Hand-over note: bench heat press for garment printers

I visited a dealer who supplies small T-shirt printers and market traders. They need a bench-top heat press that fixes transfers to shirts, worked by hand by one person. They would take 4,000 a year.

**Work**
- Transfers up to 340 x 340 mm. Cotton takes 15 to 20 s at 180 °C; some films need 200 °C.
- Temperature within 10 °C over the transfer.
- At least 1.5 kN on the work, evenly spread, and nobody holding the press shut during the cycle.
- No more than 150 N of hand force.
- Goods from a single shirt to 15 mm thick, with pressure set without tools.
- Operators burn their knuckles on their present presses. They want to lay out a shirt with nothing hot above it.
- At least 20 mm clear over the work surface when open, at the shirt setting.
- 80,000 pressings at full pressure.

**Place**
- Indoors, with lint about. Closed, it may take 450 mm of bench width and 600 mm of depth, mains cord aside.
- Many stand under a shelf 650 mm above the bench. Nothing may touch it in use.
- Traders carry it to markets: 28 kg at most. It must stand unbolted there in any position; shops will bolt it down.

**Supply and safety**
- 110 V from a 15 A outlet, drawing no more than 12 A. Detachable cord with the usual IEC C13 connector.
- Earthed and fused. If the control fails, the heat must cut off by itself.

**Later sales**
- The dealer wants to sell a cap heater and cap form. The user must be able to change over with a screwdriver, without opening any wiring.

**Cost and maker**
- Aim for 150 US dollars at the works.
- The maker is a metalworking firm with its own small foundry. It pours by gravity only, and its furnace hardens steel but not aluminium.

# The design

**What a 340 mm transfer asks of the frame**

A 380 x 380 mm heated face leaves 20 mm round the largest transfer. I rate the press at 1.7 kN, which is 1,700 N / 0.144 m² = 11.8 kPa. There are two other load cases. Someone may set the press far too low and lean on the lever with 200 N. Someone will also lift the whole press by the heater's handles, so each takes half the weight, 125 N.

**Nothing hot above the hands**

A clamshell hinged at the rear is cheapest, but the hot plate stays over the table. It also closes at an angle. With a fixed hinge 245 mm behind the centre, goods 15 mm thicker than a shirt leave the plate tilted by 15/245, or 23 mm over its width. A drawer press needs almost 400 mm of free bench in front.

I let the heater swing on a column behind the table. The 390 mm cover ends 50 mm in front of the column's axis, which keeps the press shallow. After a quarter turn alone, the cover would still overlap the table's rear corner by 144 mm each way. So the table also slides 200 mm forward, which leaves 56 mm between them.

**Holding 1.7 kN without a hand**

A plain lever would need a ratio of at least 10:1. A 42 mm stroke would then cost 420 mm of hand travel, and someone would have to hold it for 20 s. A toggle gives its force where it is needed and locks. The crank is 21 mm and the links are 44.5 mm long. The lever turns 195 degrees and stops 3 degrees past dead centre, where the load holds it shut.

The pull peaks about 30 degrees before centre: 1,230 N x 14.9 mm / 185 mm = 99 N, before friction. This uses my estimate that frame and pads give 3.5 mm per kN. The grip's end sweeps 194 mm round a pivot 346 mm above the bench. A 300 mm lever would pull more easily, but with the arm raised it would reach 662 mm and hit the shelf.

**Even pressure on uneven cloth**

With a rigid head, only frame and pads would give, and 1 mm of extra cloth would add about 290 N. Six springs between two plates bring that down to about 115 N and let the heater tilt to the work. Together they have 194 N/mm and go solid at 2.08 kN. Each is of 2.5 mm wire and bears about 800 MPa at the rating, so I have them shot-peened and pressed solid once. Under the work lie 10 mm of silicone and 10 mm of foam.

**Setting pressure from above**

The toggle's stroke is fixed, so pressure is set by moving the arm. An M16 screw, captive in the arm, runs in a nut pinned into the column: 2 mm a turn, 16 mm up and 16 mm down. Its 2.5 degree thread angle locks itself. Adjusting at the plunger instead would put hands and a spanner over the hot cover. A thrust ball bearing carries the arm, so swinging does not drag the screw round. A knob locks the arm to the column; it is slackened to swing or adjust the arm.

**A light frame for a 245 mm overhang**

The column carries 1,700 N x 245 mm = 416 N·m. A 48 x 4 mm steel tube, ground to 47.9 mm, sees 75 MPa and weighs about a third of a solid bar. The arm is an A356 casting. A welded steel arm would need no die, but at the same sections it would weigh nearly three times as much, and it would still need boring after welding. The misuse case gives about 3.3 kN. About 130 mm behind the plunger, a web 34 mm deep would then see 165 to 175 MPa, and T6 yields at 185 MPa. So the web is 40 mm deep there: it sees 63 to 68 MPa at the rating and about 130 MPa in misuse. That still needs T6, so I accept buying in the heat treatment. The base is 10 mm steel plate, slotted between the rails to save weight.

**One pour for the heater**

A 1,000 W element draws 9.1 A at 110 V and 9.9 A at 120 V. Clamping it to a milled plate means a long groove and a second plate. Casting the platen round it saves both, and the cost aim decides for that. The element makes six runs 60 mm apart, with 3.7 mm of metal under it. The platen hangs on four long M6 screws through spacers, which bend as it grows. Glass-fibre felt, 12 mm thick, covers its back.

Two M5 screws hold the heater in keyholes. Slackened two turns, they let it slide forward and drop off; its cable has a plug. A third, middle rail on the base takes the cap form.

The control box rides on the arm, so the cable does not wind up. A solid-state relay switches the heat. A 250 °C cut-out and a one-shot 280 °C thermal fuse sit on the platen, independent of the controller.

**How the pieces are made**

- Arm and platen: gravity dies, with draft, ribs and bosses, then machining.
- Clamp body: investment-cast steel, with bore and pivot finished in one jig.
- Base, flange, lever, lower spring plate and disc: laser-cut; holes that carry threads or pivots are drilled.
- Table, cover and chassis: laser-cut and folded, with corner reliefs where sides meet.
- Links and upper spring plate: pressed, then hardened.
- Screw, nut, collar and plunger: turned from free-cutting bar. Pins and guide screws: cold-headed.
- Column: drawn tube, sawn and ground. Springs: coiled. Controller board: etched and soldered.
- Rails and risers: aluminium extrusions with 0.4 mm of play.
- Wheel, grips and handles: pressed bakelite, drafted. Box housing and keys: moulded ABS.
- Pads, felt and panel film: cut on steel-rule dies, so plain outlines.

**Bought parts**

Element, thermocouple, cut-outs, relay, power supply, inlet, fuse holder, switches, displays, lamps, connectors, bearing, feet, lock knob and fasteners.

**Order of assembly**

1. Fit feet and rails to the base. Pin the nut, with the screw in it, into the column, and bolt the column down.
2. Add bearing, arm, collar, lock knob and wheel.
3. Rivet the clamp together and bolt it to the arm. Hang the spring head from the plunger.
4. Build the heater and fit it with its two screws.
5. Slide in the table, then fit the thumb screws that limit it.
6. Build the control box, screw it on, plug in and test.

**Check against the brief**

- Transfer 340 mm: met, 380 mm face.
- Force 1.5 kN: met, 1.7 kN, with the arm about 7 mm below mid-setting. How evenly it spreads is to be tested.
- Hand force 150 N: met, about 120 N with friction.
- Locks shut: met, 3 degrees past centre.
- Goods to 15 mm: met; 23 mm of lift remains above the shirt setting. Handwheel and lock knob need no tools.
- Nothing hot above: met, with head swung and table forward. Shut, the grip's end is about 49 mm above the cover; how hot knuckles get there is to be tested, and the grip needs a guard if they burn.
- Gap 20 mm: met, about 27 mm at the shirt setting (41.7 stroke - 8 float - 7). At the lowest setting it is only 18 mm.
- 200 °C, and within 10 °C: to be tested.
- 80,000 pressings: to be tested. I expect about 100,000 from the springs at full rating.
- Bench space: met, 390 x 526 mm of the 450 x 600 mm allowed.
- Shelf at 650 mm: met, 556 mm with the arm raised.
- Lint: not shown. It can enter the box's 3 mm vents, the cover's corners and the gap of nearly 4 mm between cover and platen, so the vents need a mesh, the corners closing and the gap a heat-proof seal; the box's cooling must then be worked out.
- 28 kg: met as drawn, about 25 kg; the feet and stops below must stay within the other 3 kg.
- Stands unbolted: missed. With the head at 90 degrees, about 65 N on the cover's far edge would tip it, so shops should use the four bench-bolt holes. Traders cannot, so before release the base needs a pull-out foot under that edge, and the arm needs stops that end the swing there and bar it to the other side. Still to be worked out are the foot's reach and its slide under the base, and stops that work over the arm's whole 32 mm of height setting. With the head still home, a similar push on the drawn-out table's front edge would tip it forward, so the front needs a foot too.
- 12 A: met, 9.9 A for the element at 120 V; the controller's 15 W supply adds a few tenths.
- Detachable cord, earth and fuse: met, with a C14 inlet for a bought C13 cord.
- Cut-off if the control fails: to be tested.
- Change-over: met for the heater, with two screws and a plug. Whether 32 mm of height setting is enough for a cap form is to be tested.
- Cost: not costed; the price at 4,000 a year, with dies and bought-in T6, is to be worked out. The cast-in element and folded sheet parts serve it.

Trade-offs I accept: the springs do not guard against overload, so the arm itself has to bear the 3.3 kN of the misuse case. The heater hangs on one M10 bolt, secured with a lock washer and threadlocker. Neither the swing nor the table has a catch at its home position.

Open, not accepted: the model lacks the pull-out foot, the front foot, the arm's swing stops and the vents' mesh, and the cover stays open at its folded corners and round the platen.

design.py (build123d, millimetres) builds the pieces and their assembly, and ends with product, the parts list, where each made piece names the folder of its shop programs. Part 1 of 3:

FILE: design.py
"""Swing-away heat press, 380 x 380 mm, 110 V, 1000 W, shut on a shirt. The plunger stands over the origin."""
from math import atan2, cos, degrees, hypot, radians, sin, sqrt, tan

from build123d import *


LOW = Align.CENTER, Align.CENTER, Align.MIN
HIGH = Align.CENTER, Align.CENTER, Align.MAX
CUT = Mode.SUBTRACT
SIDES = -1, 1
DRAFT, SEAM = 2, 0.5
PITCHES = {3: 0.5, 4: 0.7, 5: 0.8, 6: 1, 8: 1.25, 10: 1.5, 16: 2}  # ISO metric coarse
CLEAR = {3: 3.4, 4: 4.5, 5: 5.5, 6: 6.6, 8: 9, 10: 10.5}  # holes that pass a screw
SINK = {4: 9.2, 6: 12.6}  # countersinks

# Base, rails and risers
FOOT_H, BASE_T, LOBE_R, WAIST = 25, 10, 19, 100
FRONT_FOOT, REAR_FOOT, BASE_BACK = (157, -66), (170, 312), 298  # it stands with the table out and the head swung behind
FEET = [(s * x, y) for x, y in (FRONT_FOOT, REAR_FOOT) for s in SIDES]
BENCH_D, BENCH_HOLES = 11, [(s * x, y) for x, y in ((120, -62), (125, 294)) for s in SIDES]  # for M10 bolts through the bench
SLOT_X, SLOT_W, SLOTS = 40, 44, ((25, 220), (-148, 56))  # between the rails: middle and length
BASE_TOP = FOOT_H + BASE_T
RAIL_X, RAIL_FRONT, RAIL_BACK, RAIL_W, RAIL_H, RAIL_FLOOR = 80, -180, 134, 28, 10, 4
RAILS = -RAIL_X, 0, RAIL_X
TRACK_W, TRACK_H, TRACK_MOUTH, TRACK_PLAY = 22, 3.5, 12, 0.4
RISER_L, RISER_H, RISER_W, RISER_FLANGE, RISER_WALL = 240, 41, 48, 3, 2
RAIL_SCREWS, RAIL_STOP = (-160, -20), RISER_L / 2 + 3.5  # the head of the last screw stops the riser
TABLE_OUT, STOP_PIN_D, STOP_PIN_L, STOP_PIN_Y, STOP_PIN_Z, THUMB_D = 200, 5, 40, 110, 9.5, 24
THUMB_SCREWS = [(s * 53, STOP_PIN_Y - TABLE_OUT - (STOP_PIN_D + THUMB_D) / 2) for s in SIDES]  # they stop the pins; without them the table comes off
RISER_HOLES = [(s * 18, e * 100) for s in SIDES for e in SIDES]
STUDS = [(s * RAIL_X + x, y) for s in SIDES for x, y in RISER_HOLES]

# Table
TABLE, TABLE_T, TABLE_EDGE = 388, 2, 10
PAD, FOAM_T, SILICONE_T, SHIRT_T = 380, 10, 10, 1
TABLE_TOP = BASE_TOP + RAIL_FLOOR + RISER_H + TABLE_T
PAD_TOP = TABLE_TOP + FOAM_T + SILICONE_T

# Heater
PLATEN, PLATEN_R, PLATEN_Z = 380, 10, PAD_TOP
COVER, COVER_T, COVER_H = 390, 1.5, 34
FACE_T, RIM_H, RIB_T, BOSS_D, BOSS_H = 4.5, 14, 4, 17, 22  # the platen's back
SPACER_H, SPACER_SEAT, SPACER_Z = 25, 12.5, 17  # sunk in the bosses, so that long screws give as the platen grows
ELEMENT_D, ELEMENT_Z, ELEMENT_PITCH, ELEMENT_RUN, ELEMENT_BEND, TERMINAL_Z = 6.6, 7, 60, 130, 10, 35
ELEMENT_END = 2.5 * ELEMENT_PITCH, 160
SADDLE_D, SADDLES = 5, [(k * ELEMENT_PITCH - ELEMENT_END[0], y) for k in range(6) for y in (-120, 0, 100)]  # the die's pins on the element
CUTOUT_AT, FUSE_AT, SENSOR_AT, EARTH_AT, SEAT_H = (0, 125), (-120, 125), (0, 85), (118, 160), 13
CUTOUT_SCREWS = [(x + s * 12, y) for x, y in (CUTOUT_AT, FUSE_AT) for s in SIDES]
LUG_T, TOOTHED_T, TAG_T = 1.6, 0.5, 0.5
BLANKET, BLANKET_T, WIRE_Z = 370, 12, 38  # the wires lie on top of the blanket
COVER_TOP = PLATEN_Z + SPACER_Z + SPACER_H + COVER_T
GLAND_X, GLAND_DROP, GLAND_HOLE, COVER_STUD_X = 118, 17, 16.3, 60
COVER_BACK_HOLES = (GLAND_X, GLAND_HOLE), (COVER_STUD_X, CLEAR[4])
HANDLE_X, HANDLE_L, HANDLE_H, HANDLE_W, HANDLE_TOP_W, HANDLE_BAR, HANDLE_GAP = 164, 140, 40, 27, 22, 8, 103
HANDLE_PITCH, HANDLE_FLOOR, HANDLE_LIP = 121, 7, 15
HANDLE_HOLE, HANDLE_WASHER = CLEAR[4], 0.8  # M4 on a washer, over two diameters from the foot's edges
HANDLE_HOLES = [(s * HANDLE_X, e * HANDLE_PITCH / 2) for s in SIDES for e in SIDES]
DISC_D, PLATE_T, BOSS_AT = 180, 4, 55
BOSSES = [(s * BOSS_AT, e * BOSS_AT) for s in SIDES for e in SIDES]
HEATER_SCREWS, HEAD_SEAT_D, HEAD_SEAT = [(s * 30, 0) for s in SIDES], 10.5, 1  # the heads lie in seats

# Toggle clamp, with the faces of a size 36 push-pull clamp: four M8 bolts on a 41.4 square, M10 in the plunger
PIVOT_Z, CRANK, LINK, OVER_CENTRE, OVER_TOP = 346, 21, 44.5, 3, 12
LEVER_T, LEVER_EYE, LEVER_W, LEVER_L, HANDLE_SLOPE = 6, 7, 13, 117, 45
LEVER_NOTCH, LEVER_TAPER, LEVER_TIP = 92, 12, 8  # the tang runs on into the grip's ring
PIN_D, PIN_HEAD_D, PIN_HEAD_H, FORK, CHEEK_R = 6, 9, 2, 7.4, 8
TAIL_D, PIN_PLAY, WAVE_T = 5, 0.1, 0.5  # the pins have a shoulder; wave washers in the fork brake the lever
LINK_T, LINK_W, LINK_BOW, LINK_FLAT, LINK_BEND, LINK_R = 3, 13, 7.4, 11, 50, 4.5
GRIP_W, GRIP_T, GRIP_BAR, SHANK_D, SHANK_AT, GRIP_APEX, GRIP_SHOULDER, GRIP_END = 106, 17, 12, 20, 47, 106, 129, 178
PLUNGER_D, PLUNGER_L, PLUNGER_THREAD, TANG_T, TANG_R, TANG_DROP = 16, 93, 18, FORK - 0.4, 7, 9
DOG_W, DOG_H = 4, 2.5  # two dogs on the plunger's end keep the heater square
CLAMP_Y, CLAMP_W, CLAMP_T, CLAMP_DROP, BOLT_PITCH = 32, 57, 5, 45, 41.4
BARREL_TOP, BARREL_END, BARREL_R, BARREL_END_R = -75, -104, 12.2, 10.8
CLAMP_BOLTS = [(s * BOLT_PITCH / 2, e * BOLT_PITCH / 2 - CLAMP_DROP) for s in SIDES for e in SIDES]
SPINE, PIN_R, TAIL_R, PLUNGER_R = FORK + 2 * LINK_T, (PIN_D - PIN_PLAY) / 2, (TAIL_D - PIN_PLAY) / 2, PLUNGER_D / 2 - 0.03
KNEE_Y, KNEE_Z = CRANK * sin(radians(OVER_CENTRE)), PIVOT_Z - CRANK * cos(radians(OVER_CENTRE))
WRIST_Z = KNEE_Z - sqrt(LINK**2 - KNEE_Y**2)
STOP_Y, OPEN = KNEE_Y + LEVER_EYE, OVER_CENTRE + 180 + OVER_TOP  # the spine's face stops the lever shut, the fork's floor open

# Spring head: 194 N a mm, 1.68 kN as drawn, solid at 2.08 kN
RATED, HAND = 1700, 200  # newtons on the work and at the grip
GUIDE_R, GUIDE_D, GUIDE_L, GUIDE_HEAD_D, GUIDE_HEAD_H = 53, 9, 33, 15.5, 4
GUIDE_THREAD = 8  # tapped for a screw from under the lower plate
GUIDES = [(GUIDE_R * cos(radians(a)), GUIDE_R * sin(radians(a))) for a in range(30, 360, 60)]
UPPER_T, UPPER_LOBE, UPPER_VALLEY, DOME_R, DOME_FLAT, DOME_H, ACCESS_D = 3, 11.5, 50, 43, 11, 9, 13
LOWER_D, LOWER_NOTCH = 142, 6.5
DOG_SLOT, SOCKET_ROOM = (DOG_W + 0.2, PLUNGER_D + 0.6), 26  # a socket reaches the plunger's bolt through the lower plate
LOWER_TOP, UPPER_Z = COVER_TOP + 2 * PLATE_T, WRIST_Z - PLUNGER_L - DOME_H - UPPER_T
SPRING_D, SPRING_WIRE, SPRING_COILS, SPRING_FREE, SPRING_L = 16, 2.5, 5, 30.7, UPPER_Z - LOWER_TOP
FLOAT, TO_SOLID = GUIDE_L - SPRING_L - UPPER_T, SPRING_L - (SPRING_COILS + 3) * SPRING_WIRE  # the ends are closed, not ground

# Column and arm; the arm's sizes run from the column's axis at the top of the sleeve
COLUMN_Y, BORE, COLUMN_D, COLUMN_BORE = 245, 48, 47.9, 40
FLANGE_D, FLANGE_T, FLANGE_HOLE, FLANGE_BOLTS = 100, 10, 48.3, [(s * 28, e * 28) for s in SIDES for e in SIDES]
ARM_TOP, SLEEVE_D, SLEEVE_L, CAP_W, CAP_T, RECESS_D, RECESS, JOURNAL_HOLE = 318, 58, 161, 60, 8, 31, 1.5, 15
WEB_T, WEB_RISE, WEB_ROOT, FRAME, POCKET, ARM_RIBS = 14, 12, -45, 7, 1.5, (-142, -104, -67)
POCKET_END, POCKET_DRAFT, FLAT_L = -17, 3, 100
ARCH, ARCH_R, MID_RIB, MID_RIB_R = (-153, -204), 174, (-175, -539), 532
PAD_Y, PAD_W, PAD_T, PAD_BOSS = CLAMP_Y - COLUMN_Y, 58, 6, 13
PAD_HOLES = [(x, z + PIVOT_Z - ARM_TOP) for x, z in CLAMP_BOLTS]
ROUGH_BORE, BORE_L = 47.5, 146
BACK_Y, BACK_HOLES, BACK_THREAD, LOCK_Z, LOCK_Y = 33, (-30, -100), 12, -130, 37

# Lead screw and handwheel
LOWERED, RAISED, LEAD_D, LEAD, END_PLAY = 16, 16, 16, 2, 0.8  # the rated load takes 7 of the way down
BEARING_BORE, BEARING_D, BEARING_H, BALL_D = 15, 28, 9, 4.762  # thrust ball bearing 51102, on which the arm swings
THRUST_T, SHOULDER_D, SHOULDER_T, NUT_L, NUT_HEAD_D, NUT_HEAD, NUT_D, NUT_PIN = 2.5, 24, 4, 25, 46, 3, 39.7, 12
SHOULDER_Z = ARM_TOP - CAP_T - BEARING_H - SHOULDER_T
NUT_TOP = SHOULDER_Z - LOWERED
COLUMN_L, THREAD_L = NUT_TOP - NUT_HEAD - BASE_TOP, LOWERED + NUT_L + RAISED
COLLAR_D, COLLAR_H, COLLAR_Z = 20, 8.5, ARM_TOP - RECESS + THRUST_T + END_PLAY
COLLAR_PIN_D, COLLAR_PIN = 4, Location((0, 0, COLLAR_H / 2)) * Rotation(0, 0, 120) * Rotation(0, 90, 0)  # it holds the arm down
JOURNAL_D, STEM_D, STEM_FLATS, STUD_L, END_THREAD, NUT_PIN_DEPTH = 14, 12, 9, 13, 14, 9
WHEEL_D, WHEEL_H, WHEEL_RIM, DISH_D, HUB_D, HUB_H, WHEEL_Z = 80, 21.5, 11.5, 49, 32, 11, COLLAR_Z + COLLAR_H
CRANK_R, CRANK_ANGLE, CRANK_D, CRANK_H = 32, 84, 15, 33
CRANK_PIN_D, CRANK_PIN, CRANK_NUT = 8, 30, 3  # the sleeve that the grip turns on, and the floor over its nut
FLATS_Z, CRANK_BELLY, CRANK_SEAT = WHEEL_Z - SHOULDER_Z - 0.5, 0.6 * CRANK_H, CRANK_PIN - 0.5

# Control box; its sizes run from the middle of the lower rear edge
BOX_W, BOX_D, BOX_H, BOX_FRONT, BOX_SLOPE, BOX_WALL, BOX_DRAFT = 116, 118, 113, 38, 50, 2.5, 1
BOX_X, BOX_Z = CAP_W / 2 + 0.5 + BOX_W / 2, 202
BOX_RUN = (BOX_H - BOX_FRONT) / tan(radians(BOX_SLOPE))
PANEL = Location((0, BOX_RUN / 2 - BOX_D, (BOX_H + BOX_FRONT) / 2), (BOX_SLOPE, 0, 0))
FILM_W, FILM_H, FILM_T, FILM_R, FILM_PLAY = 100, 92, 0.5, 1.5, 0.4
DISPLAY_W, DISPLAY_H, DISPLAY_T, DISPLAYS = 37.6, 19, 8, [(6, 24), (6, 1.5)]
LAMPS = [(-22, 24), (-22, 1.5), (-1.5, -13), (17.5, -13)]
KEY_D, KEY_RISE, KEY_SKIRT, KEY_FLANGE, KEYS = 10, 1, 2.8, 1.3, [(-20.5, -23), (-1.5, -23), (17.5, -23)]
ROCKER_AT, ROCKER_CUT, SOCKET_AT, SOCKET_HOLE = (-48, 24), (28.7, 22), (-91, 17), 16.2
BOARD_W, BOARD_H, BOARD_T, BOARD_Z, SWITCH_H = 92, 78, 1.6, -FILM_T - DISPLAY_T, 7
BOARD_HOLES = [(s * 41, e * 33) for s in SIDES for e in SIDES]
CONNECTORS = {"supply": (-36, -16), "relay": (-36, 16), "sensor": (36, -16)}  # on the board's back
CHASSIS_W, CHASSIS_T, CHASSIS_SCREW_X, CHASSIS_INSET, PILOT_D, PILOT_DEPTH = 112, 3, 44, 6.5, 2.3, 7
RELAY_AT, RELAY_PITCH, INLET_AT, INLET_CUT, STUD_AT = (-20, 66), 47.6, (34, 48), (27.5, 20), (34, 22)
HOLDER_AT, HOLDER_HOLE, SUPPLY_AT, SUPPLY_PITCH = (34, 77), 12.3, (-14, -58), 39
SUPPLY_THREAD = 2  # a screw that enters the supply further can touch live parts
VENTS, VENT_L, VENT_W, VENT_Y, VENT_Z = range(-35, 36, 7), 18, 3, -22, 100  # the lower ones lie behind the heater


def turned(*profile):
    """A solid of revolution about z from (radius, z) corners."""
    with BuildPart() as part:
        with BuildSketch(Plane.XZ):
            Polygon(*profile, align=None)
        revolve(axis=Axis.Z)
    return part.part


def mirrored(half):
    """A closed outline from its right half."""
    return half + [(-x, y) for x, y in reversed(half) if x]


def tray(size, depth, t):
    """A square sheet with four edges folded down at a radius of t; its top is z = 0."""
    with BuildPart() as inside:
        Box(size - 2 * t, size - 2 * t, depth, align=HIGH)
        fillet(inside.edges().group_by(Axis.Z)[-1], t)
    with BuildPart() as part:
        Box(size, size, depth, align=HIGH)
        fillet(part.edges().group_by(Axis.Z)[-1], 2 * t)
        with Locations((0, 0, -t)):
            add(inside.part, mode=CUT)
        with GridLocations(size, size, 2, 2):
            Box(5 * t, 5 * t, 2 * t, align=HIGH, mode=CUT)  # corner reliefs
        with GridLocations(size, size - 2 * t - SEAM, 2, 2):
            Box(4 * t, SEAM, depth, align=HIGH, mode=CUT)  # corner seams
    return part.part


# ---- Base and table

BASE_TAPS = {6: FEET + THUMB_SCREWS, 4: [(x, y) for x in RAILS for y in (*RAIL_SCREWS, RAIL_STOP)], 8: [(x, COLUMN_Y + y) for x, y in FLANGE_BOLTS]}


def base_outline():
    (fx, fy), (rx, ry) = FRONT_FOOT, REAR_FOOT
    with BuildSketch() as outline:
        Polygon(*mirrored([(WAIST, RAIL_FRONT - 10), (WAIST, fy - LOBE_R), (fx + LOBE_R, fy - LOBE_R), (fx + LOBE_R, fy + 14), (WAIST, fy + 40), (WAIST, ry - 50),
                           (rx + LOBE_R, ry - 14), (rx + LOBE_R, ry + LOBE_R), (rx - LOBE_R, ry + LOBE_R), (WAIST - 30, BASE_BACK)]), align=None)
        fillet(outline.vertices(), LOBE_R)
        for y, length in SLOTS:
            with Locations(*[(s * SLOT_X, y) for s in SIDES]):
                SlotOverall(length, SLOT_W, rotation=90, mode=CUT)
        with Locations(*BENCH_HOLES):
            Circle(BENCH_D / 2, mode=CUT)
    return outline.sketch


def make_base():
    with BuildPart() as base:
        extrude(base_outline(), BASE_T)
        for d, places in BASE_TAPS.items():
            with Locations(*places):
                Hole(d / 2)
    return base.part


def rail_section():
    with BuildSketch() as section:
        Polygon(*mirrored([(TRACK_W / 2, RAIL_FLOOR), (TRACK_W / 2, RAIL_FLOOR + TRACK_H), (TRACK_MOUTH / 2, RAIL_FLOOR + TRACK_H),
                           (TRACK_MOUTH / 2, RAIL_H), (RAIL_W / 2, RAIL_H), (RAIL_W / 2, 0)]), align=None)
        fillet(section.vertices(), 0.4)
    return section.sketch


def make_rail():
    with BuildPart() as rail:
        with BuildSketch(Plane.XZ.offset(-RAIL_BACK)):
            add(rail_section())
        extrude(amount=RAIL_BACK - RAIL_FRONT)
        with Locations(*[(0, y, RAIL_FLOOR) for y in RAIL_SCREWS]):
            CounterSinkHole(CLEAR[4] / 2, SINK[4] / 2, counter_sink_angle=90)
        with Locations((0, RAIL_STOP, RAIL_FLOOR)):
            Hole(CLEAR[4] / 2)
    return rail.part


def riser_section():
    foot, toe, neck, top, under = TRACK_W / 2 - TRACK_PLAY, TRACK_H - TRACK_PLAY, 4.5, 11, RISER_H - RISER_FLANGE
    waist = STOP_PIN_Z + STOP_PIN_D - 1
    with BuildSketch() as section:
        Polygon(*mirrored([(foot, 0), (foot, toe), (neck, toe), (neck, waist), (top, under), (RISER_W / 2, under), (RISER_W / 2, RISER_H)]), align=None)
        Polygon(*mirrored([(neck - RISER_WALL, toe), (neck - RISER_WALL, waist), (top - RISER_WALL, under)]), align=None, mode=CUT)
        with Locations((0, RISER_H / 2)):
            Rectangle(2 * (neck + (top - neck) * (RISER_H / 2 - waist) / (under - waist)) - RISER_WALL, RISER_WALL)
        fillet(section.vertices(), 0.5)
    return section.sketch


def make_riser():
    with BuildPart() as riser:
        with BuildSketch(Plane.XZ):
            add(riser_section())
        extrude(amount=RISER_L / 2, both=True)
        with Locations(*[(x, y, RISER_H) for x, y in RISER_HOLES]):
            Hole(CLEAR[4] / 2, RISER_FLANGE)
        with Locations(Location((0, STOP_PIN_Y, STOP_PIN_Z), (0, 90, 0))):
            Hole(STOP_PIN_D / 2)
    return riser.part


def make_table():
    with BuildPart() as table:
        add(tray(TABLE, TABLE_EDGE, TABLE_T))
        with Locations(*STUDS):
            Hole(2)
    return table.part


def make_pad(thickness):
    with BuildPart() as pad:
        with BuildSketch():
            RectangleRounded(PAD, PAD, 2)
        extrude(amount=thickness)
    return pad.part


def drape(left, right, drop, flare, folds):
    """Cloth that hangs in folds over the front edge of the table."""
    edge, bend, inside = -TABLE / 2 - 1, 8, 20 - PAD / 2
    with BuildPart() as cloth:
        with BuildSketch(Plane.YZ.offset(left)):
            with BuildLine():
                top = FilletPolyline((inside, SHIRT_T), (edge - SHIRT_T, SHIRT_T), (edge - SHIRT_T, -bend), radius=5 + SHIRT_T)
                under = FilletPolyline((inside, 0), (edge, 0), (edge, -bend), radius=5)
                Line(top @ 0, under @ 0)
                Line(top @ 1, under @ 1)
            make_face()
        extrude(amount=right - left)
        for share, depth in ((0, 0), (0.5, 0.7), (1, 1)):
            line = [(left + (right - left) * k / (len(folds) - 1), edge - depth * (flare + f)) for k, f in enumerate(folds)]
            with BuildSketch(Plane.XY.offset(-bend - share * (drop - bend))):
                with BuildLine():
                    back, front = Spline(line), Spline([(x, y - SHIRT_T) for x, y in line])
                    Line(back @ 0, front @ 0)
                    Line(back @ 1, front @ 1)
                make_face()
        loft()
    return cloth.part


def make_shirt():
    """The work: it lies on the pad, with its hem over the front and a sleeve over the side."""
    with BuildPart() as shirt:
        Box(PAD - 4, PAD - 4, SHIRT_T, align=LOW)
        add(drape(-170, TABLE / 2 + 4, 99, 2, (0, 4, 0, 6, 1, 2, 7, 0, 3, 0, 6, 1, 5)))
        add(drape(138, 215, 50, 6, (0, 8, 4, 24, 28)), rotation=(0, 0, 90))
    return shirt.part


# ---- Column, arm and pressure screw

def make_flange():
    with BuildPart() as flange:
        Cylinder(FLANGE_D / 2, FLANGE_T, align=LOW)
        Hole(FLANGE_HOLE / 2)
        with Locations(*FLANGE_BOLTS):
            Hole(CLEAR[8] / 2)
    return flange.part


def make_column():
    with BuildPart() as column:
        add(turned((COLUMN_BORE / 2, 0), (COLUMN_D / 2, 0), (COLUMN_D / 2, COLUMN_L), (COLUMN_BORE / 2, COLUMN_L)))
        with Locations(Location((0, 0, COLUMN_L + NUT_HEAD - NUT_PIN), (0, 90, 0))):
            Hole(2.5)
    return column.part


def make_column_nut():
    r, head = NUT_D / 2, NUT_HEAD_D / 2
    with BuildPart() as nut:
        add(turned((LEAD_D / 2, 0), (head - 0.5, 0), (head, -0.5), (head, -NUT_HEAD), (r, -NUT_HEAD), (r, 1 - NUT_L), (r - 1, -NUT_L), (LEAD_D / 2, -NUT_L)))
        with Locations(*[Location((s * r, 0, -NUT_PIN), (0, s * 90, 0)) for s in SIDES]):
            Cylinder(2.5, NUT_PIN_DEPTH, align=HIGH, mode=CUT)
    return nut.part

def lead_screw_profile():
    """(radius, z) from the lower end up; z = 0 is the underside of the shoulder."""
    r, collar = LEAD_D / 2, COLLAR_Z - SHOULDER_Z
    seat, stud = SHOULDER_T + BEARING_H - 1, collar + COLLAR_H + HUB_H + 0.1  # the wheel's nut bears on the stem, not on the hub
    lower = [(r - 1.5, -THREAD_L), (r, 1.5 - THREAD_L), (r, -4), (r - 1.5, -4), (r - 1.5, 0), (SHOULDER_D / 2, 0)]
    upper = [(SHOULDER_D / 2, SHOULDER_T), (BEARING_BORE / 2, SHOULDER_T), (BEARING_BORE / 2, seat - 1), (JOURNAL_D / 2, seat),
             (JOURNAL_D / 2, collar), (STEM_D / 2, collar), (STEM_D / 2, stud),
             (3.1, stud), (3.1, stud + 2), (4, stud + 2), (4, stud + STUD_L - 1), (3, stud + STUD_L)]
    return lower, upper

def make_lead_screw():
    lower, upper = lead_screw_profile()
    with BuildPart() as screw:
        add(turned((0, -THREAD_L), *lower, *upper, (0, upper[-1][1])))
        with Locations(*[(0, s * (STEM_FLATS / 2 + 2), FLATS_Z) for s in SIDES]):
            Box(STEM_D, 4, HUB_H + 2, align=LOW, mode=CUT)  # flats that carry the wheel
        with Locations(Location((0, 0, COLLAR_Z - SHOULDER_Z)) * COLLAR_PIN):
            Hole(COLLAR_PIN_D / 2)
        with Locations((0, 0, -THREAD_L)):
            Cylinder(4, END_THREAD, align=LOW, mode=CUT)
            Cylinder(3.4, END_THREAD + 4, align=LOW, mode=CUT)
    return screw.part


def make_collar():
    r, bore = COLLAR_D / 2, STEM_D / 2 + 0.1
    with BuildPart() as collar:
        add(turned((bore, 0), (r, 0), (r, COLLAR_H - 0.5), (r - 0.5, COLLAR_H), (bore, COLLAR_H)))
        with Locations(COLLAR_PIN):
            Hole(COLLAR_PIN_D / 2)
    return collar.part


def make_handwheel():
    r, dish, under = WHEEL_D / 2, DISH_D / 2, WHEEL_H - WHEEL_RIM
    with BuildPart() as wheel:
        with BuildSketch(Plane.XZ) as section:
            Polygon((0, 0), (HUB_D / 2, 0), (HUB_D / 2 + 0.3, under - 3), (dish + 3, under), (r, under), (r - 0.3, WHEEL_H), (dish, WHEEL_H),
                    (dish - 0.5, WHEEL_H - 6), (HUB_D / 2 - 3, HUB_H), (0, HUB_H), align=None)
            fillet([v for v in section.vertices() if v.X > 1 and (v.X < r - 1 or v.Y > under + 1)], 1)
        revolve(axis=Axis.Z)
        with BuildSketch():
            Circle(STEM_D / 2 + 0.1)
            Rectangle(2 * STEM_D, STEM_FLATS + 0.2, mode=Mode.INTERSECT)
        extrude(amount=HUB_H, taper=-0.5, mode=CUT)
        with Locations((CRANK_R, 0, WHEEL_H)):
            Hole(2.6)
        with BuildSketch(Plane.XY.offset(WHEEL_H - CRANK_NUT)):  # pocket for the crank's nut
            with Locations((CRANK_R, 0)):
                RegularPolygon(4.1, 6, major_radius=False, rotation=30)
        extrude(amount=-WHEEL_RIM, taper=-1, mode=CUT)
    return wheel.part


def make_crank_grip():
    r, bore, belly, seat = CRANK_D / 2, CRANK_PIN_D / 2 + 0.2, CRANK_BELLY, CRANK_SEAT
    with BuildPart() as grip:
        with BuildSketch(Plane.XZ) as section:
            with BuildLine():
                Polyline((r, belly), (r - 0.3, CRANK_H), (5.4, CRANK_H), (5.3, seat), (bore, seat), (bore + 0.3, 0), (r - 1.5, 0))
                RadiusArc((r - 1.5, 0), (r, belly), -200)
            make_face()
            fillet(section.vertices().group_by(Axis.Y)[-1].sort_by(Axis.X)[-1], 1)
        revolve(axis=Axis.Z)
    return grip.part


def arm_plan(inset):
    """Web and sleeve seen from above, with the blends at the sleeve and at the pad."""
    web = WEB_T / 2 - inset
    with BuildSketch() as plan:
        Circle(SLEEVE_D / 2 - inset)
        Rectangle(2 * web, -PAD_Y - 1, align=(Align.CENTER, Align.MAX))
        with Locations((0, PAD_Y + PAD_T - 1)):
            Rectangle(2 * web + 22, 3)
        fillet([v for v in plan.vertices() if -SLEEVE_D < v.Y < -1], 20 + inset)
        fillet([v for v in plan.vertices() if PAD_Y + PAD_T < v.Y < -SLEEVE_D and abs(v.X) < WEB_T], 10)
    return plan.sketch


def sleeve_seat(y, z, length):
    """A flat-topped boss on the back of the sleeve, blended into it."""
    with BuildPart() as seat:
        with BuildSketch() as plan:
            Circle(SLEEVE_D / 2 - 0.5)
            Rectangle(18, y + 1, align=(Align.CENTER, Align.MIN))
            fillet(plan.vertices().filter_by_position(Axis.Y, 1, SLEEVE_D / 2), 4)
        extrude(amount=-SLEEVE_L)
        with BuildSketch(Plane.YZ):
            with Locations((y, z)):
                Rectangle(y - BORE / 2 + 3, length, align=(Align.MAX, Align.CENTER))
        extrude(amount=BORE / 2, taper=DRAFT, both=True, mode=Mode.INTERSECT)
    return seat.part


def make_arm_casting(stock):
    """The arm before it is machined; the die parts on x = 0."""
    front, half, top = PAD_Y - stock - 1, CAP_W / 2, WEB_RISE + 0.5
    low = PAD_HOLES[0][1] - FRAME - 2
    corner = half * tan(radians(22.5))
    with BuildPart() as side:  # top edge and bevelled arch, drafted from the parting
        with BuildSketch(Plane.YZ):
            Polygon((front, top), (PAD_Y + PAD_BOSS, top), (WEB_ROOT, 0.5), (CAP_W, 0.5), (CAP_W, -SLEEVE_L), (front, -SLEEVE_L), align=None)
        extrude(amount=half + 1, taper=DRAFT, both=True)
        bevel = [(0, CAP_W), (ARCH_R + CAP_W, CAP_W), (ARCH_R + 0.2, WEB_T / 2 - 1.5)]
        with Locations(Location((0, *ARCH), (0, 90, 0))):
            add(turned(*bevel, (ARCH_R, 0), *[(r, -x) for r, x in reversed(bevel)]), mode=CUT)
    with BuildPart() as pockets:  # drafted from their floors
        with BuildSketch(Plane.YZ.offset(WEB_T / 2 - POCKET)):
            Polygon((PAD_Y + PAD_BOSS + 4, WEB_RISE - FRAME), (WEB_ROOT, -FRAME), (POCKET_END, -FRAME - 3), (POCKET_END, -45), (WEB_ROOT, -45), (PAD_Y + PAD_BOSS + 4, -45), align=None)
            with Locations(ARCH):
                Circle(ARCH_R + FRAME, mode=CUT)
            with BuildSketch(mode=Mode.PRIVATE) as rib:
                with Locations(MID_RIB):
                    Circle(MID_RIB_R + FRAME / 2)
                    Circle(MID_RIB_R - FRAME / 2, mode=CUT)
            add(rib.sketch, mode=CUT)
            with Locations(*[(y, 0) for y in ARM_RIBS]):
                Rectangle(FRAME - 1, SLEEVE_L, mode=CUT)
        extrude(amount=half, taper=-POCKET_DRAFT)
        extrude(arm_plan(POCKET), SLEEVE_L, both=True, mode=CUT)
        mirror(about=Plane.YZ)
    with BuildPart() as cap:
        with BuildSketch():
            Polygon(*mirrored([(0, WEB_ROOT - 12), (WEB_T / 2 + 1, WEB_ROOT + 4), (corner, -half - 1), (half, -corner), (half, corner), (corner, half), (0, half + 0.5)]), align=None)
        extrude(amount=CAP_T + 1, both=True)
        with BuildSketch(Plane.YZ):
            Rectangle(4 * CAP_W, 2 * CAP_T + 1)
        extrude(amount=half + 1, taper=DRAFT, both=True, mode=Mode.INTERSECT)
    with BuildPart() as flat:  # the cap's right facet runs down beside the control box
        with BuildSketch():
            Polygon((half, -corner), (half, corner), (half - 12, corner + 9), (half - 12, -corner - 9), align=None)
        extrude(amount=-SLEEVE_L)
        with BuildSketch(Plane.YZ):
            Rectangle(CAP_W, 2 * FLAT_L)
        extrude(amount=half + 1, taper=DRAFT, mode=Mode.INTERSECT)
    with BuildPart() as arm:
        extrude(arm_plan(0), SLEEVE_L, both=True)
        add(flat.part)
        add(cap.part)
        add(side.part, mode=Mode.INTERSECT)
        add(turned((0, -SLEEVE_L), (SLEEVE_D / 2, -SLEEVE_L), (SLEEVE_D / 2, -CAP_T / 2), (0, -CAP_T / 2)))
        add(pockets.part, mode=CUT)
        with BuildSketch(Plane.YZ):  # pad for the clamp, thicker at the bolts
            thin, thick, band = PAD_Y + PAD_T + 1, PAD_Y + PAD_BOSS + 1, 2 * FRAME + 4
            Polygon((front, top), (thick, top), (thick, top - band), (thin, top - band - 2), (thin, low + band + 2), (thick, low + band), (thick, low), (front, low), align=None)
        extrude(amount=PAD_W / 2, taper=DRAFT, both=True)
        add(sleeve_seat(BACK_Y + stock, sum(BACK_HOLES) / 2, BACK_HOLES[0] - BACK_HOLES[1] + 20))  # for the control box
        add(sleeve_seat(LOCK_Y, LOCK_Z, 18))  # for the lock screw
    return arm.part


def make_arm():
    with BuildPart() as arm:
        add(make_arm_casting(1))
        split(bisect_by=Plane.XZ.offset(-PAD_Y), keep=Keep.BOTTOM)
        with Locations((0, BACK_Y, 0)):
            Box(CAP_W, 5, -2 * (BACK_HOLES[1] - 12), align=(Align.CENTER, Align.MIN, Align.CENTER), mode=CUT)
        with Locations((0, 0, -SLEEVE_L)):
            Cylinder(ROUGH_BORE / 2, SLEEVE_L - CAP_T, align=LOW, mode=CUT)
            Cylinder(BORE / 2, BORE_L, align=LOW, mode=CUT)
        with Locations((0, 0, 1)):
            CounterBoreHole(JOURNAL_HOLE / 2, RECESS_D / 2, RECESS + 1, 2 * CAP_T)
        with Locations(*[Location((x, PAD_Y, z), (90, 0, 0)) for x, z in PAD_HOLES]):
            Hole(4, PAD_BOSS + 2)
        with Locations(*[Location((0, BACK_Y, z), (-90, 0, 0)) for z in BACK_HOLES]):
            Hole(3, BACK_THREAD)
        with Locations(Location((0, LOCK_Y, LOCK_Z), (-90, 0, 0))):
            Hole(4, 16)
    return arm.part


# ---- Toggle clamp; the body and the lever have their origin at the top pin

def fork_room():
    """The slot between the cheeks; the upper part of its floor lies along the open lever."""
    lean, reach = radians(OVER_TOP), 1.5 * CHEEK_R
    with BuildPart() as room:
        with BuildSketch(Plane.YZ):
            Polygon((-CRANK * 2, -reach), (STOP_Y, -reach), (STOP_Y, (STOP_Y * cos(lean) - LEVER_EYE) / sin(lean)),
                    (LEVER_EYE / cos(lean) + reach * tan(lean), reach), (-CRANK * 2, reach), align=None)
        extrude(amount=FORK / 2, both=True)
    return room.part


def make_clamp_casting(bore):
    """The clamp's body before it is drilled and reamed."""
    face, top, low = CLAMP_Y - CLAMP_T, CLAMP_W / 2 - CLAMP_DROP, -CLAMP_W / 2 - CLAMP_DROP
    with BuildPart() as body:
        with BuildSketch(Plane.YZ) as spine:
            Polygon((0, CHEEK_R), (15, CHEEK_R), (face + 1, top - 1), (face + 1, low + 1), (9.5, BARREL_END + 6), (9.5, -CRANK - 9),
                    (STOP_Y, -CRANK - 7), (STOP_Y, -CHEEK_R), (0, -CHEEK_R), align=None)
            fillet(spine.vertices().group_by(Axis.Y)[-1].sort_by(Axis.X)[-1], 5)
            Circle(CHEEK_R)
        extrude(amount=SPINE / 2, both=True)
        with BuildSketch(Plane.XZ.offset(-CLAMP_Y)):
            with Locations((0, -CLAMP_DROP)):
                RectangleRounded(CLAMP_W, CLAMP_W, 5)
        extrude(amount=CLAMP_T)
        fillet([e for e in body.edges().filter_by(Axis.Z) if abs(e.center().Y - face) < 0.01 and abs(e.center().X) < SPINE], 2.5)
        with BuildSketch(Plane.XZ):
            with BuildLine():
                Polyline((BARREL_END_R, BARREL_TOP), (0, BARREL_TOP), (0, BARREL_END), (BARREL_END_R, BARREL_END))
                ThreePointArc((BARREL_END_R, BARREL_END), (BARREL_R, (BARREL_TOP + BARREL_END) / 2), (BARREL_END_R, BARREL_TOP))
            make_face()
        revolve(axis=Axis.Z)
        beside = body.edges().filter_by_position(Axis.Z, BARREL_END + 1, BARREL_TOP - 1).filter_by_position(Axis.Y, 1, BARREL_R)
        fillet([e for e in beside if abs(abs(e.center().X) - SPINE / 2) < 0.01], 1)
        with Locations((0, 0, BARREL_END)):
            Cylinder(bore / 2, BARREL_TOP - BARREL_END, align=LOW, mode=CUT)
        add(fork_room(), mode=CUT)
    return body.part


def make_clamp_body():
    with BuildPart() as body:
        add(make_clamp_casting(PLUNGER_D))
        with Locations(Rotation(0, 90, 0)):
            Hole(TAIL_D / 2)
            Cylinder(PIN_D / 2, SPINE, align=LOW, mode=CUT)
        with Locations(*[Location((x, CLAMP_Y, z), (-90, 0, 0)) for x, z in CLAMP_BOLTS]):
            Hole(4.25, CLAMP_T + 1)
    return body.part


def lever_outline():
    """x is the product's y; two notches in the tang key the grip."""
    with BuildSketch() as outline:
        with Locations((0, -CRANK / 2)):
            SlotCenterToCenter(CRANK, 2 * LEVER_EYE, rotation=90)
        with Locations(Location((0, -CRANK), 180 + HANDLE_SLOPE - OVER_CENTRE)):
            side = [(0, LEVER_W / 2), (LEVER_L - LEVER_TAPER, LEVER_W / 2), (LEVER_L, LEVER_TIP / 2)]
            Polygon(*[(x, -y) for x, y in side], *reversed(side), align=None)
            with Locations(*[(LEVER_NOTCH, s * LEVER_W / 2) for s in SIDES]):
                Circle(2, mode=CUT)
        fillet(outline.vertices().sort_by_distance((-LEVER_EYE, -CRANK))[0], 5)
        fillet(outline.vertices().sort_by(Axis.X)[:2], 2)
    return outline.sketch


def make_lever():
    with BuildPart() as lever:
        with BuildSketch(Plane.YZ):
            add(lever_outline())
            with Locations((0, 0), (0, -CRANK)):
                Circle(PIN_D / 2, mode=CUT)
        extrude(amount=LEVER_T / 2, both=True)
    return lever.part


LEVER_AT = Location((0, 0, PIVOT_Z), (OVER_CENTRE, 0, 0))
GRIP_AT = Location((0, KNEE_Y, KNEE_Z), (HANDLE_SLOPE, 0, 0))


def grip_blank():
    """The grip's outside; it lies along -y from the lever's knee."""
    w, r = GRIP_W / 2, SHANK_D / 2
    with BuildPart() as grip:
        with BuildSketch() as ring:
            Polygon(*mirrored([(0, -GRIP_APEX), (w, -GRIP_SHOULDER), (w, -GRIP_END)]), align=None)
            fillet(ring.vertices(), 8)
            with BuildSketch(mode=Mode.PRIVATE) as window:
                Polygon(*mirrored([(0, -GRIP_APEX - GRIP_BAR - 1.5), (w - GRIP_BAR, -GRIP_SHOULDER - 8.5), (w - GRIP_BAR, GRIP_BAR - GRIP_END)]), align=None)
                fillet(window.vertices(), 2.5)
                with Locations(*[(x, GRIP_BAR - GRIP_END - 6.5) for x in (-22, 0, 22)]):  # ridges between the fingers
                    Circle(10, mode=CUT)
                fillet([v for v in window.vertices() if abs(v.X) < 33 and v.Y < -GRIP_SHOULDER - 20], 6)
            add(window.sketch, mode=CUT)
        extrude(amount=GRIP_T / 2, taper=DRAFT, both=True)
        fillet(grip.edges().group_by(Axis.Z)[-1] + grip.edges().group_by(Axis.Z)[0], 3.5)
        add(turned((0, SHANK_AT), (r - 1.5, SHANK_AT), (r, SHANK_AT + 2), (r, GRIP_APEX), (r - 4, GRIP_APEX + 9), (0, GRIP_APEX + 9)), rotation=(90, 0, 0))
    return grip.part


def make_grip():
    with BuildPart() as grip:
        add(grip_blank())
        add(GRIP_AT.inverse() * LEVER_AT * make_lever(), mode=CUT)
    return grip.part


def link_line():
    """Corners of the link's middle surface, along its length."""
    knee = LINK_FLAT / 2 + (LINK_R + LINK_T / 2) * tan(radians(LINK_BEND / 2))
    half = [(knee, LINK_BOW), (knee + LINK_BOW / tan(radians(LINK_BEND)), 0), (LINK / 2 + LINK_W, 0)]
    return [(-x, z) for x, z in reversed(half)] + half


LINK_EYES = (-LINK / 2, PIN_D), (LINK / 2, TAIL_D)  # the two links lie head to tail


def make_link():
    with BuildPart() as link:
        with BuildSketch(Plane.XZ):
            with BuildLine():
                FilletPolyline(*link_line(), radius=LINK_R + LINK_T / 2)
                offset(amount=LINK_T / 2)
            make_face()
        extrude(amount=LINK_W, both=True)
        with BuildSketch():
            SlotCenterToCenter(LINK, LINK_W)
            for x, d in LINK_EYES:
                with Locations((x, 0)):
                    Circle(d / 2, mode=CUT)
        extrude(amount=2 * LINK_BOW, both=True, mode=Mode.INTERSECT)
    return link.part


def make_pin():
    """A shouldered rivet: setting its tail can't close the links on the lever."""
    grip, head = SPINE / 2, PIN_HEAD_D / 2
    with BuildPart() as pin:
        with BuildSketch(Plane.XZ):
            with BuildLine():
                Polyline((TAIL_R, 0), (TAIL_R, grip), (head, grip), (head, grip + 0.5))
                RadiusArc((head, grip + 0.5), (0, grip + PIN_HEAD_H), -(head**2 + (PIN_HEAD_H - 0.5) ** 2) / (2 * PIN_HEAD_H - 1))
                Polyline((0, grip + PIN_HEAD_H), (0, 0), (TAIL_R, 0))
            make_face()
            mirror(about=Plane.XZ)
            Polygon((0, -FORK / 2), (PIN_R, -FORK / 2), (PIN_R, grip), (0, grip), align=None)
        revolve(axis=Axis.Z)
    return pin.part


def make_plunger():
    r, neck = PLUNGER_R, PLUNGER_L - TANG_DROP
    with BuildPart() as plunger:
        with BuildSketch(Plane.XZ):
            with BuildLine():
                Polyline((0, PLUNGER_L + TANG_R), (0, -DOG_H), (r - 0.5, -DOG_H), (r, 0.5 - DOG_H), (r, neck - 1), (TANG_R, neck), (TANG_R, PLUNGER_L))
                RadiusArc((TANG_R, PLUNGER_L), (0, PLUNGER_L + TANG_R), -TANG_R)
            make_face()
        revolve(axis=Axis.Z)
        with Locations(*[(s * (TANG_T + PLUNGER_D) / 2, 0, neck) for s in SIDES]):
            Box(PLUNGER_D, PLUNGER_D, 2 * PLUNGER_D, align=LOW, mode=CUT)
        with GridLocations(DOG_W + PLUNGER_D, 0, 2, 1):
            Box(PLUNGER_D, PLUNGER_D, DOG_H, align=HIGH, mode=CUT)
        with Locations(Location((0, 0, PLUNGER_L), (0, 90, 0))):
            Hole(PIN_D / 2)
        with Locations((0, 0, -DOG_H)):
            Cylinder(5, DOG_H + PLUNGER_THREAD, align=LOW, mode=CUT)
            Cylinder(4.25, DOG_H + PLUNGER_THREAD + 5, align=LOW, mode=CUT)
    return plunger.part


# ---- Spring head

def upper_outline():
    with BuildSketch() as outline:
        Circle(UPPER_VALLEY)
        with Locations(*GUIDES):
            Circle(UPPER_LOBE)
        fillet(outline.vertices(), 20)
    return outline.sketch


def dome(lift, radius, floor):
    """What lies under the domed plate's lower face, raised by lift."""
    with BuildPart() as part:
        with BuildSketch(Plane.XZ) as section:
            with BuildLine():
                Polyline((DOME_R, lift), (radius, lift), (radius, floor), (0, floor), (0, DOME_H + lift), (DOME_FLAT, DOME_H + lift))
                TangentArc((DOME_FLAT, DOME_H + lift), (DOME_R, lift), tangent=(1, 0))
            make_face()
            fillet(section.vertices().sort_by_distance((DOME_R, lift))[0], 10 - lift)
        revolve(axis=Axis.Z)
    return part.part


def make_upper_plate():
    with BuildPart() as plate:
        add(dome(UPPER_T, LOWER_D, -1))
        add(dome(0, LOWER_D, -1), mode=CUT)
        with BuildSketch():
            add(upper_outline())
            Circle(CLEAR[10] / 2, mode=CUT)
            RectangleRounded(*DOG_SLOT, 0.5, mode=CUT)
            with Locations(*GUIDES):
                Circle(GUIDE_D / 2 + 0.25, mode=CUT)
            with Locations(*HEATER_SCREWS):  # a screwdriver reaches the heater's screws through these
                Circle(ACCESS_D / 2, mode=CUT)
        extrude(amount=2 * DOME_H, mode=Mode.INTERSECT)
    return plate.part


def lower_outline():
    with BuildSketch() as outline:
        Circle(LOWER_D / 2)
        with PolarLocations(LOWER_D / 2 - LOWER_NOTCH + 16, 6, 30):
            Circle(16, mode=CUT)
        fillet(outline.vertices(), 10)
        Circle(SOCKET_ROOM / 2, mode=CUT)
        for x, y in HEATER_SCREWS:  # keyholes: two turns slack, the heads clear their seats and the heater slides forward
            with Locations((x, y - 6)):
                SlotCenterToCenter(12, CLEAR[5], rotation=90, mode=CUT)
            with Locations((0.9 * x, y - 13)):
                SlotOverall(20, 11, mode=CUT)
        with GridLocations(LOWER_D - 18, 0, 2, 1):  # for the screws of a plate heater
            SlotOverall(11, 5.5, rotation=90, mode=CUT)
    return outline.sketch


def make_lower_plate():
    with BuildPart() as plate:
        extrude(lower_outline(), PLATE_T)
        with Locations(*[Location((x, y, 0), (180, 0, 0)) for x, y in GUIDES]):
            CounterSinkHole(CLEAR[4] / 2, SINK[4] / 2, counter_sink_angle=90)
        with Locations(*[(x, y, PLATE_T) for x, y in HEATER_SCREWS]):
            Cylinder(HEAD_SEAT_D / 2, HEAD_SEAT, align=HIGH, mode=CUT)
    return plate.part


def guide_profile():
    """(radius, z) of the guide screw from its foot up; it stands on z = 0."""
    r, head, top = GUIDE_D / 2, GUIDE_HEAD_D / 2, GUIDE_L + GUIDE_HEAD_H
    return [(0, 0), (r, 0), (r, GUIDE_L), (head - 1.5, GUIDE_L), (head, GUIDE_L + 1.5), (head, top - 0.6), (head - 0.6, top), (0, top)]


def cross(span, slot):
    return mirrored([(slot / 2, span / 2), (slot / 2, slot / 2), (span / 2, slot / 2), (span / 2, -slot / 2), (slot / 2, -slot / 2), (slot / 2, -span / 2)])


GUIDE_RECESS, GUIDE_RECESS_DEPTH = cross(7, 1.4), 3


def make_guide_screw():
    with BuildPart() as screw:
        add(turned(*guide_profile()))
        Cylinder(2, GUIDE_THREAD, align=LOW, mode=CUT)
        Cylinder(2 - PITCHES[4] / 2, GUIDE_THREAD + 2 * PITCHES[4], align=LOW, mode=CUT)
        with BuildSketch(Plane.XY.offset(GUIDE_L + GUIDE_HEAD_H)):
            Polygon(*GUIDE_RECESS, align=None)
        extrude(amount=-GUIDE_RECESS_DEPTH, mode=CUT)
    return screw.part

def make_spring():
    return make_ring(SPRING_D - 2 * SPRING_WIRE, SPRING_D, SPRING_L)


# ---- Heater

def make_disc():
    with BuildPart() as disc:
        Cylinder(DISC_D / 2, PLATE_T, align=LOW)
        with Locations(*[(x, y, PLATE_T) for x, y in BOSSES]):
            CounterSinkHole(CLEAR[6] / 2, SINK[6] / 2, counter_sink_angle=90)
        with Locations(*HEATER_SCREWS):
            Hole(2.5)
    return disc.part

def make_cover():
    with BuildPart() as cover:
        add(tray(COVER, COVER_H, COVER_T))
        with Locations(*BOSSES, *HEATER_SCREWS):
            Hole(CLEAR[6] / 2)
        with Locations(*HANDLE_HOLES):
            Hole(HANDLE_HOLE / 2)
        for x, d in COVER_BACK_HOLES:
            with Locations(Location((x, COVER / 2, -GLAND_DROP), (-90, 0, 0))):
                Hole(d / 2, 2 * COVER_T)
    return cover.part


def handle_blank():
    """The carry handle's drafted outside, before the arch and the pockets are cut."""
    with BuildPart() as blank:
        with BuildSketch(Plane.YZ) as side:
            Polygon(*mirrored([(HANDLE_L / 2, 0), (HANDLE_L / 2 - 2, HANDLE_H)]), align=None)
            fillet(side.vertices().group_by(Axis.Y)[-1], 18)
        extrude(amount=HANDLE_W, both=True)
        with BuildSketch(Plane.XZ):
            Polygon(*mirrored([(HANDLE_W / 2, 0), (HANDLE_TOP_W / 2, HANDLE_H)]), align=None)
        extrude(amount=HANDLE_L, both=True, mode=Mode.INTERSECT)
        fillet([e for e in blank.edges() if e.center().Z > 1 and abs(e.center().X) > 1], 2)
    return blank.part


def handle_arch():
    with BuildPart() as arch:
        with BuildSketch(Plane.YZ) as side:
            Polygon(*mirrored([(HANDLE_GAP / 2, 0), (HANDLE_GAP / 2 - 1.5, HANDLE_H - HANDLE_BAR)]), align=None)
            fillet(side.vertices().group_by(Axis.Y)[-1], 9)
        extrude(amount=HANDLE_W, both=True)
    return arch.part


def make_carry_handle():
    with BuildPart() as pocket:
        with BuildSketch(Plane.XY.offset(HANDLE_FLOOR)):
            with Locations((0, HANDLE_PITCH / 2)):
                Rectangle(14, 12)
        extrude(amount=HANDLE_H, taper=-1)
        with Locations((0, HANDLE_PITCH / 2, HANDLE_FLOOR)):
            Cone(HANDLE_HOLE / 2, HANDLE_HOLE / 2 + 0.1, HANDLE_FLOOR, align=HIGH)
        with BuildSketch(Plane.XY.offset(HANDLE_LIP)):
            with Locations((0, HANDLE_L / 2 - 2)):
                Rectangle(14 + 2 * (HANDLE_LIP - HANDLE_FLOOR) * tan(radians(1)), 12)
        extrude(amount=HANDLE_H, taper=-1)
        mirror(about=Plane.XZ)
    with BuildPart() as handle:
        add(handle_blank())
        add([handle_arch(), pocket.part], mode=CUT)
    return handle.part


def element_path(rising):
    """Six runs and five hairpins; the two ends rise at the rear."""
    (x, y), r = ELEMENT_END, ELEMENT_PITCH / 2
    with BuildLine() as path:
        for k in range(6):
            at, turn = k * ELEMENT_PITCH - x, (-1) ** (k + 1) * ELEMENT_RUN
            Line((at, -ELEMENT_RUN, ELEMENT_Z), (at, y - ELEMENT_BEND if k in (0, 5) else ELEMENT_RUN, ELEMENT_Z))
            if k < 5:
                ThreePointArc((at, turn, ELEMENT_Z), (at + r, turn * (1 + r / ELEMENT_RUN), ELEMENT_Z), (at + 2 * r, turn, ELEMENT_Z))
        for s in SIDES * rising:
            bend = TangentArc((s * x, y - ELEMENT_BEND, ELEMENT_Z), (s * x, y, ELEMENT_Z + ELEMENT_BEND), tangent=(0, 1, 0))
            Line(bend @ 1, (s * x, y, TERMINAL_Z - 8))
    return path.wire()


def make_element():
    x, y = ELEMENT_END
    with BuildPart() as element:
        with BuildSketch(Plane.XY.offset(TERMINAL_Z - 8)):
            with Locations((-x, y)):
                Circle(ELEMENT_D / 2)
        sweep(path=element_path(True))
        with Locations(*[(s * x, y, TERMINAL_Z - 8) for s in SIDES]):
            Cylinder(1.5, 8, align=LOW)  # terminal pins
    return element.part


def ridge(width, height, crown):
    """The section of a rib on the platen's back, drafted and flared at its root."""
    root = width / 2 + height * tan(radians(DRAFT))
    with BuildSketch() as section:
        Polygon(*mirrored([(root + 4, FACE_T - 1), (root, FACE_T + 1.5), (width / 2, height)]), align=None)
        fillet(section.vertices().filter_by_position(Axis.Y, FACE_T, FACE_T + 2), 3)
        if crown:
            fillet(section.vertices().group_by(Axis.Y)[-1], crown)
    return section.sketch


def boss(d, height):
    with BuildPart() as part:
        with BuildSketch(Plane.XZ):
            add(ridge(d, height, 0))
            split(bisect_by=Plane.YZ)
        revolve(axis=Axis.Z)
    return part.part


def make_platen_casting():
    x, y = ELEMENT_END
    inner = PLATEN - 2 * RIB_T - 1
    with BuildPart() as platen:
        with BuildSketch():
            RectangleRounded(PLATEN, PLATEN, PLATEN_R)
        extrude(amount=RIM_H, taper=DRAFT)
        with BuildSketch(Plane.XY.offset(FACE_T)):
            RectangleRounded(inner, inner, 6)
        extrude(amount=RIM_H, taper=-DRAFT, mode=CUT)
        fillet(platen.edges().filter_by_position(Axis.Z, FACE_T - 0.1, FACE_T + 0.1), 2)
        with BuildSketch(Plane.XZ.offset(ELEMENT_BEND - y)):  # the raised track over the element
            with Locations((-x, 0)):
                add(ridge(ELEMENT_D + 6, ELEMENT_Z + ELEMENT_D / 2 + 3, 4))
        sweep(path=element_path(False))
        with BuildPart() as ribs:
            for plane in (Plane.XZ, Plane.YZ):
                with BuildSketch(plane):
                    with GridLocations(2 * BOSS_AT, 0, 2, 1):
                        add(ridge(RIB_T, BOSS_H, 0))
                extrude(amount=PLATEN / 2, both=True)
            with BuildSketch():
                Rectangle(inner + 5, inner + 5)
            extrude(amount=BOSS_H, taper=DRAFT, mode=Mode.INTERSECT)
        with Locations(*BOSSES, (0, 0)):  # the metal is poured through the middle boss
            add(boss(BOSS_D, BOSS_H))
        with Locations(*[(s * x, y - 3) for s in SIDES]):
            add(boss(BOSS_D + 2, BOSS_H))
        with Locations(SENSOR_AT, EARTH_AT):
            add(boss(12, SEAT_H))
        with Locations(CUTOUT_AT, FUSE_AT):
            add(boss(32, SEAT_H))
        with Locations(*[(*at, ELEMENT_Z) for at in SADDLES]):
            Cone(SADDLE_D / 2, SADDLE_D / 2 + 0.5, RIM_H - ELEMENT_Z, align=LOW, mode=CUT)
        add(make_element(), mode=CUT)
    return platen.part


PLATEN_TAPS = [(at, SPACER_Z, 6, 11) for at in BOSSES] + [(at, SEAT_H, 3, 7) for at in CUTOUT_SCREWS] + [(at, SEAT_H, 4, 7.5) for at in (SENSOR_AT, EARTH_AT)]


def make_platen():
    with BuildPart() as platen:
        add(make_platen_casting())
        with Locations(*[(x, y, SPACER_Z) for x, y in BOSSES]):
            Cylinder(SPACER_SEAT / 2, BOSS_H, align=LOW, mode=CUT)
        for (x, y), z, d, depth in PLATEN_TAPS:
            with Locations((x, y, z)):
                Cylinder(d / 2, depth, align=HIGH, mode=CUT)
                Cylinder((d - PITCHES[d]) / 2, depth + 2 * PITCHES[d], align=HIGH, mode=CUT)
    return platen.part


BLANKET_CORNERS = [(x * BLANKET / 2, y * BLANKET / 2) for x, y in ((-1, 1), (-1, -1), (1, -1), (1, 1))]
BLANKET_CORNERS += [(GLAND_X + x, BLANKET / 2 - y) for x, y in ((10, 0), (10, 12), (-10, 12), (-10, 0))]  # the cable comes in here
BLANKET_HOLES = [(at, 14) for at in (*BOSSES, *[(s * ELEMENT_END[0], ELEMENT_END[1]) for s in SIDES], (SENSOR_AT[0] + 20, SENSOR_AT[1]))]
BLANKET_HOLES += [(at, 34) for at in (CUTOUT_AT, FUSE_AT)]


def make_blanket():
    with BuildPart() as blanket:
        with BuildSketch() as outline:
            Polygon(*BLANKET_CORNERS, align=None)
            fillet(outline.vertices(), 5)
            for at, d in BLANKET_HOLES:
                with Locations(at):
                    Circle(d / 2, mode=CUT)
        extrude(amount=BLANKET_T)
    return blanket.part


# ---- Control box

def box_side(s, inset=0.0):
    """The drafted plane of the right (1) or left (-1) wall, facing out."""
    normal = Vector(s, 0, 0) + Plane(PANEL).z_dir * tan(radians(BOX_DRAFT))
    return Plane((s * BOX_W / 2, 0, 0), z_dir=normal, x_dir=Vector(0, 1, 0).cross(normal) * -s).offset(-inset)


def on_side(s, y, z):
    """A place on that wall, with x pointing up."""
    wall = box_side(s)
    return Plane(wall.intersect(Axis((0, y, z), (1, 0, 0))), x_dir=wall.x_dir, z_dir=wall.z_dir).location


def box_solid(inset, past):
    """The housing's outside or, with an inset, its room, which runs past the open back and bottom."""
    mitre, front, top = inset * tan(radians(BOX_SLOPE / 2)), inset - BOX_D, BOX_H - inset
    with BuildPart() as solid:
        with BuildSketch(Plane.YZ):
            Polygon((past, -past), (past, top), (BOX_RUN - BOX_D + mitre, top), (front, BOX_FRONT - inset * tan(radians(45 - BOX_SLOPE / 2))), (front, -past), align=None)
        extrude(amount=BOX_W, both=True)
        for s in SIDES:
            split(bisect_by=box_side(s, inset), keep=Keep.BOTTOM)
        fillet([e for e in solid.edges() if e.center().Y < past - 1 and e.center().Z > 1 - past], 3.5 - inset)
    return solid.part


CHASSIS_SCREWS = [Location((s * CHASSIS_SCREW_X, *at), (turn, 0, 0)) for at, turn in (((0, BOX_H - CHASSIS_INSET), -90), ((CHASSIS_INSET - BOX_D, 0), 180)) for s in SIDES]


def panel_openings(play):
    with BuildSketch() as openings:
        with Locations(*DISPLAYS):
            Rectangle(DISPLAY_W + play, DISPLAY_H + play)
        with Locations(*LAMPS):
            Circle(1.5 + play / 2)
        with Locations(*KEYS):
            Circle((KEY_D + play) / 2)
    return openings.sketch
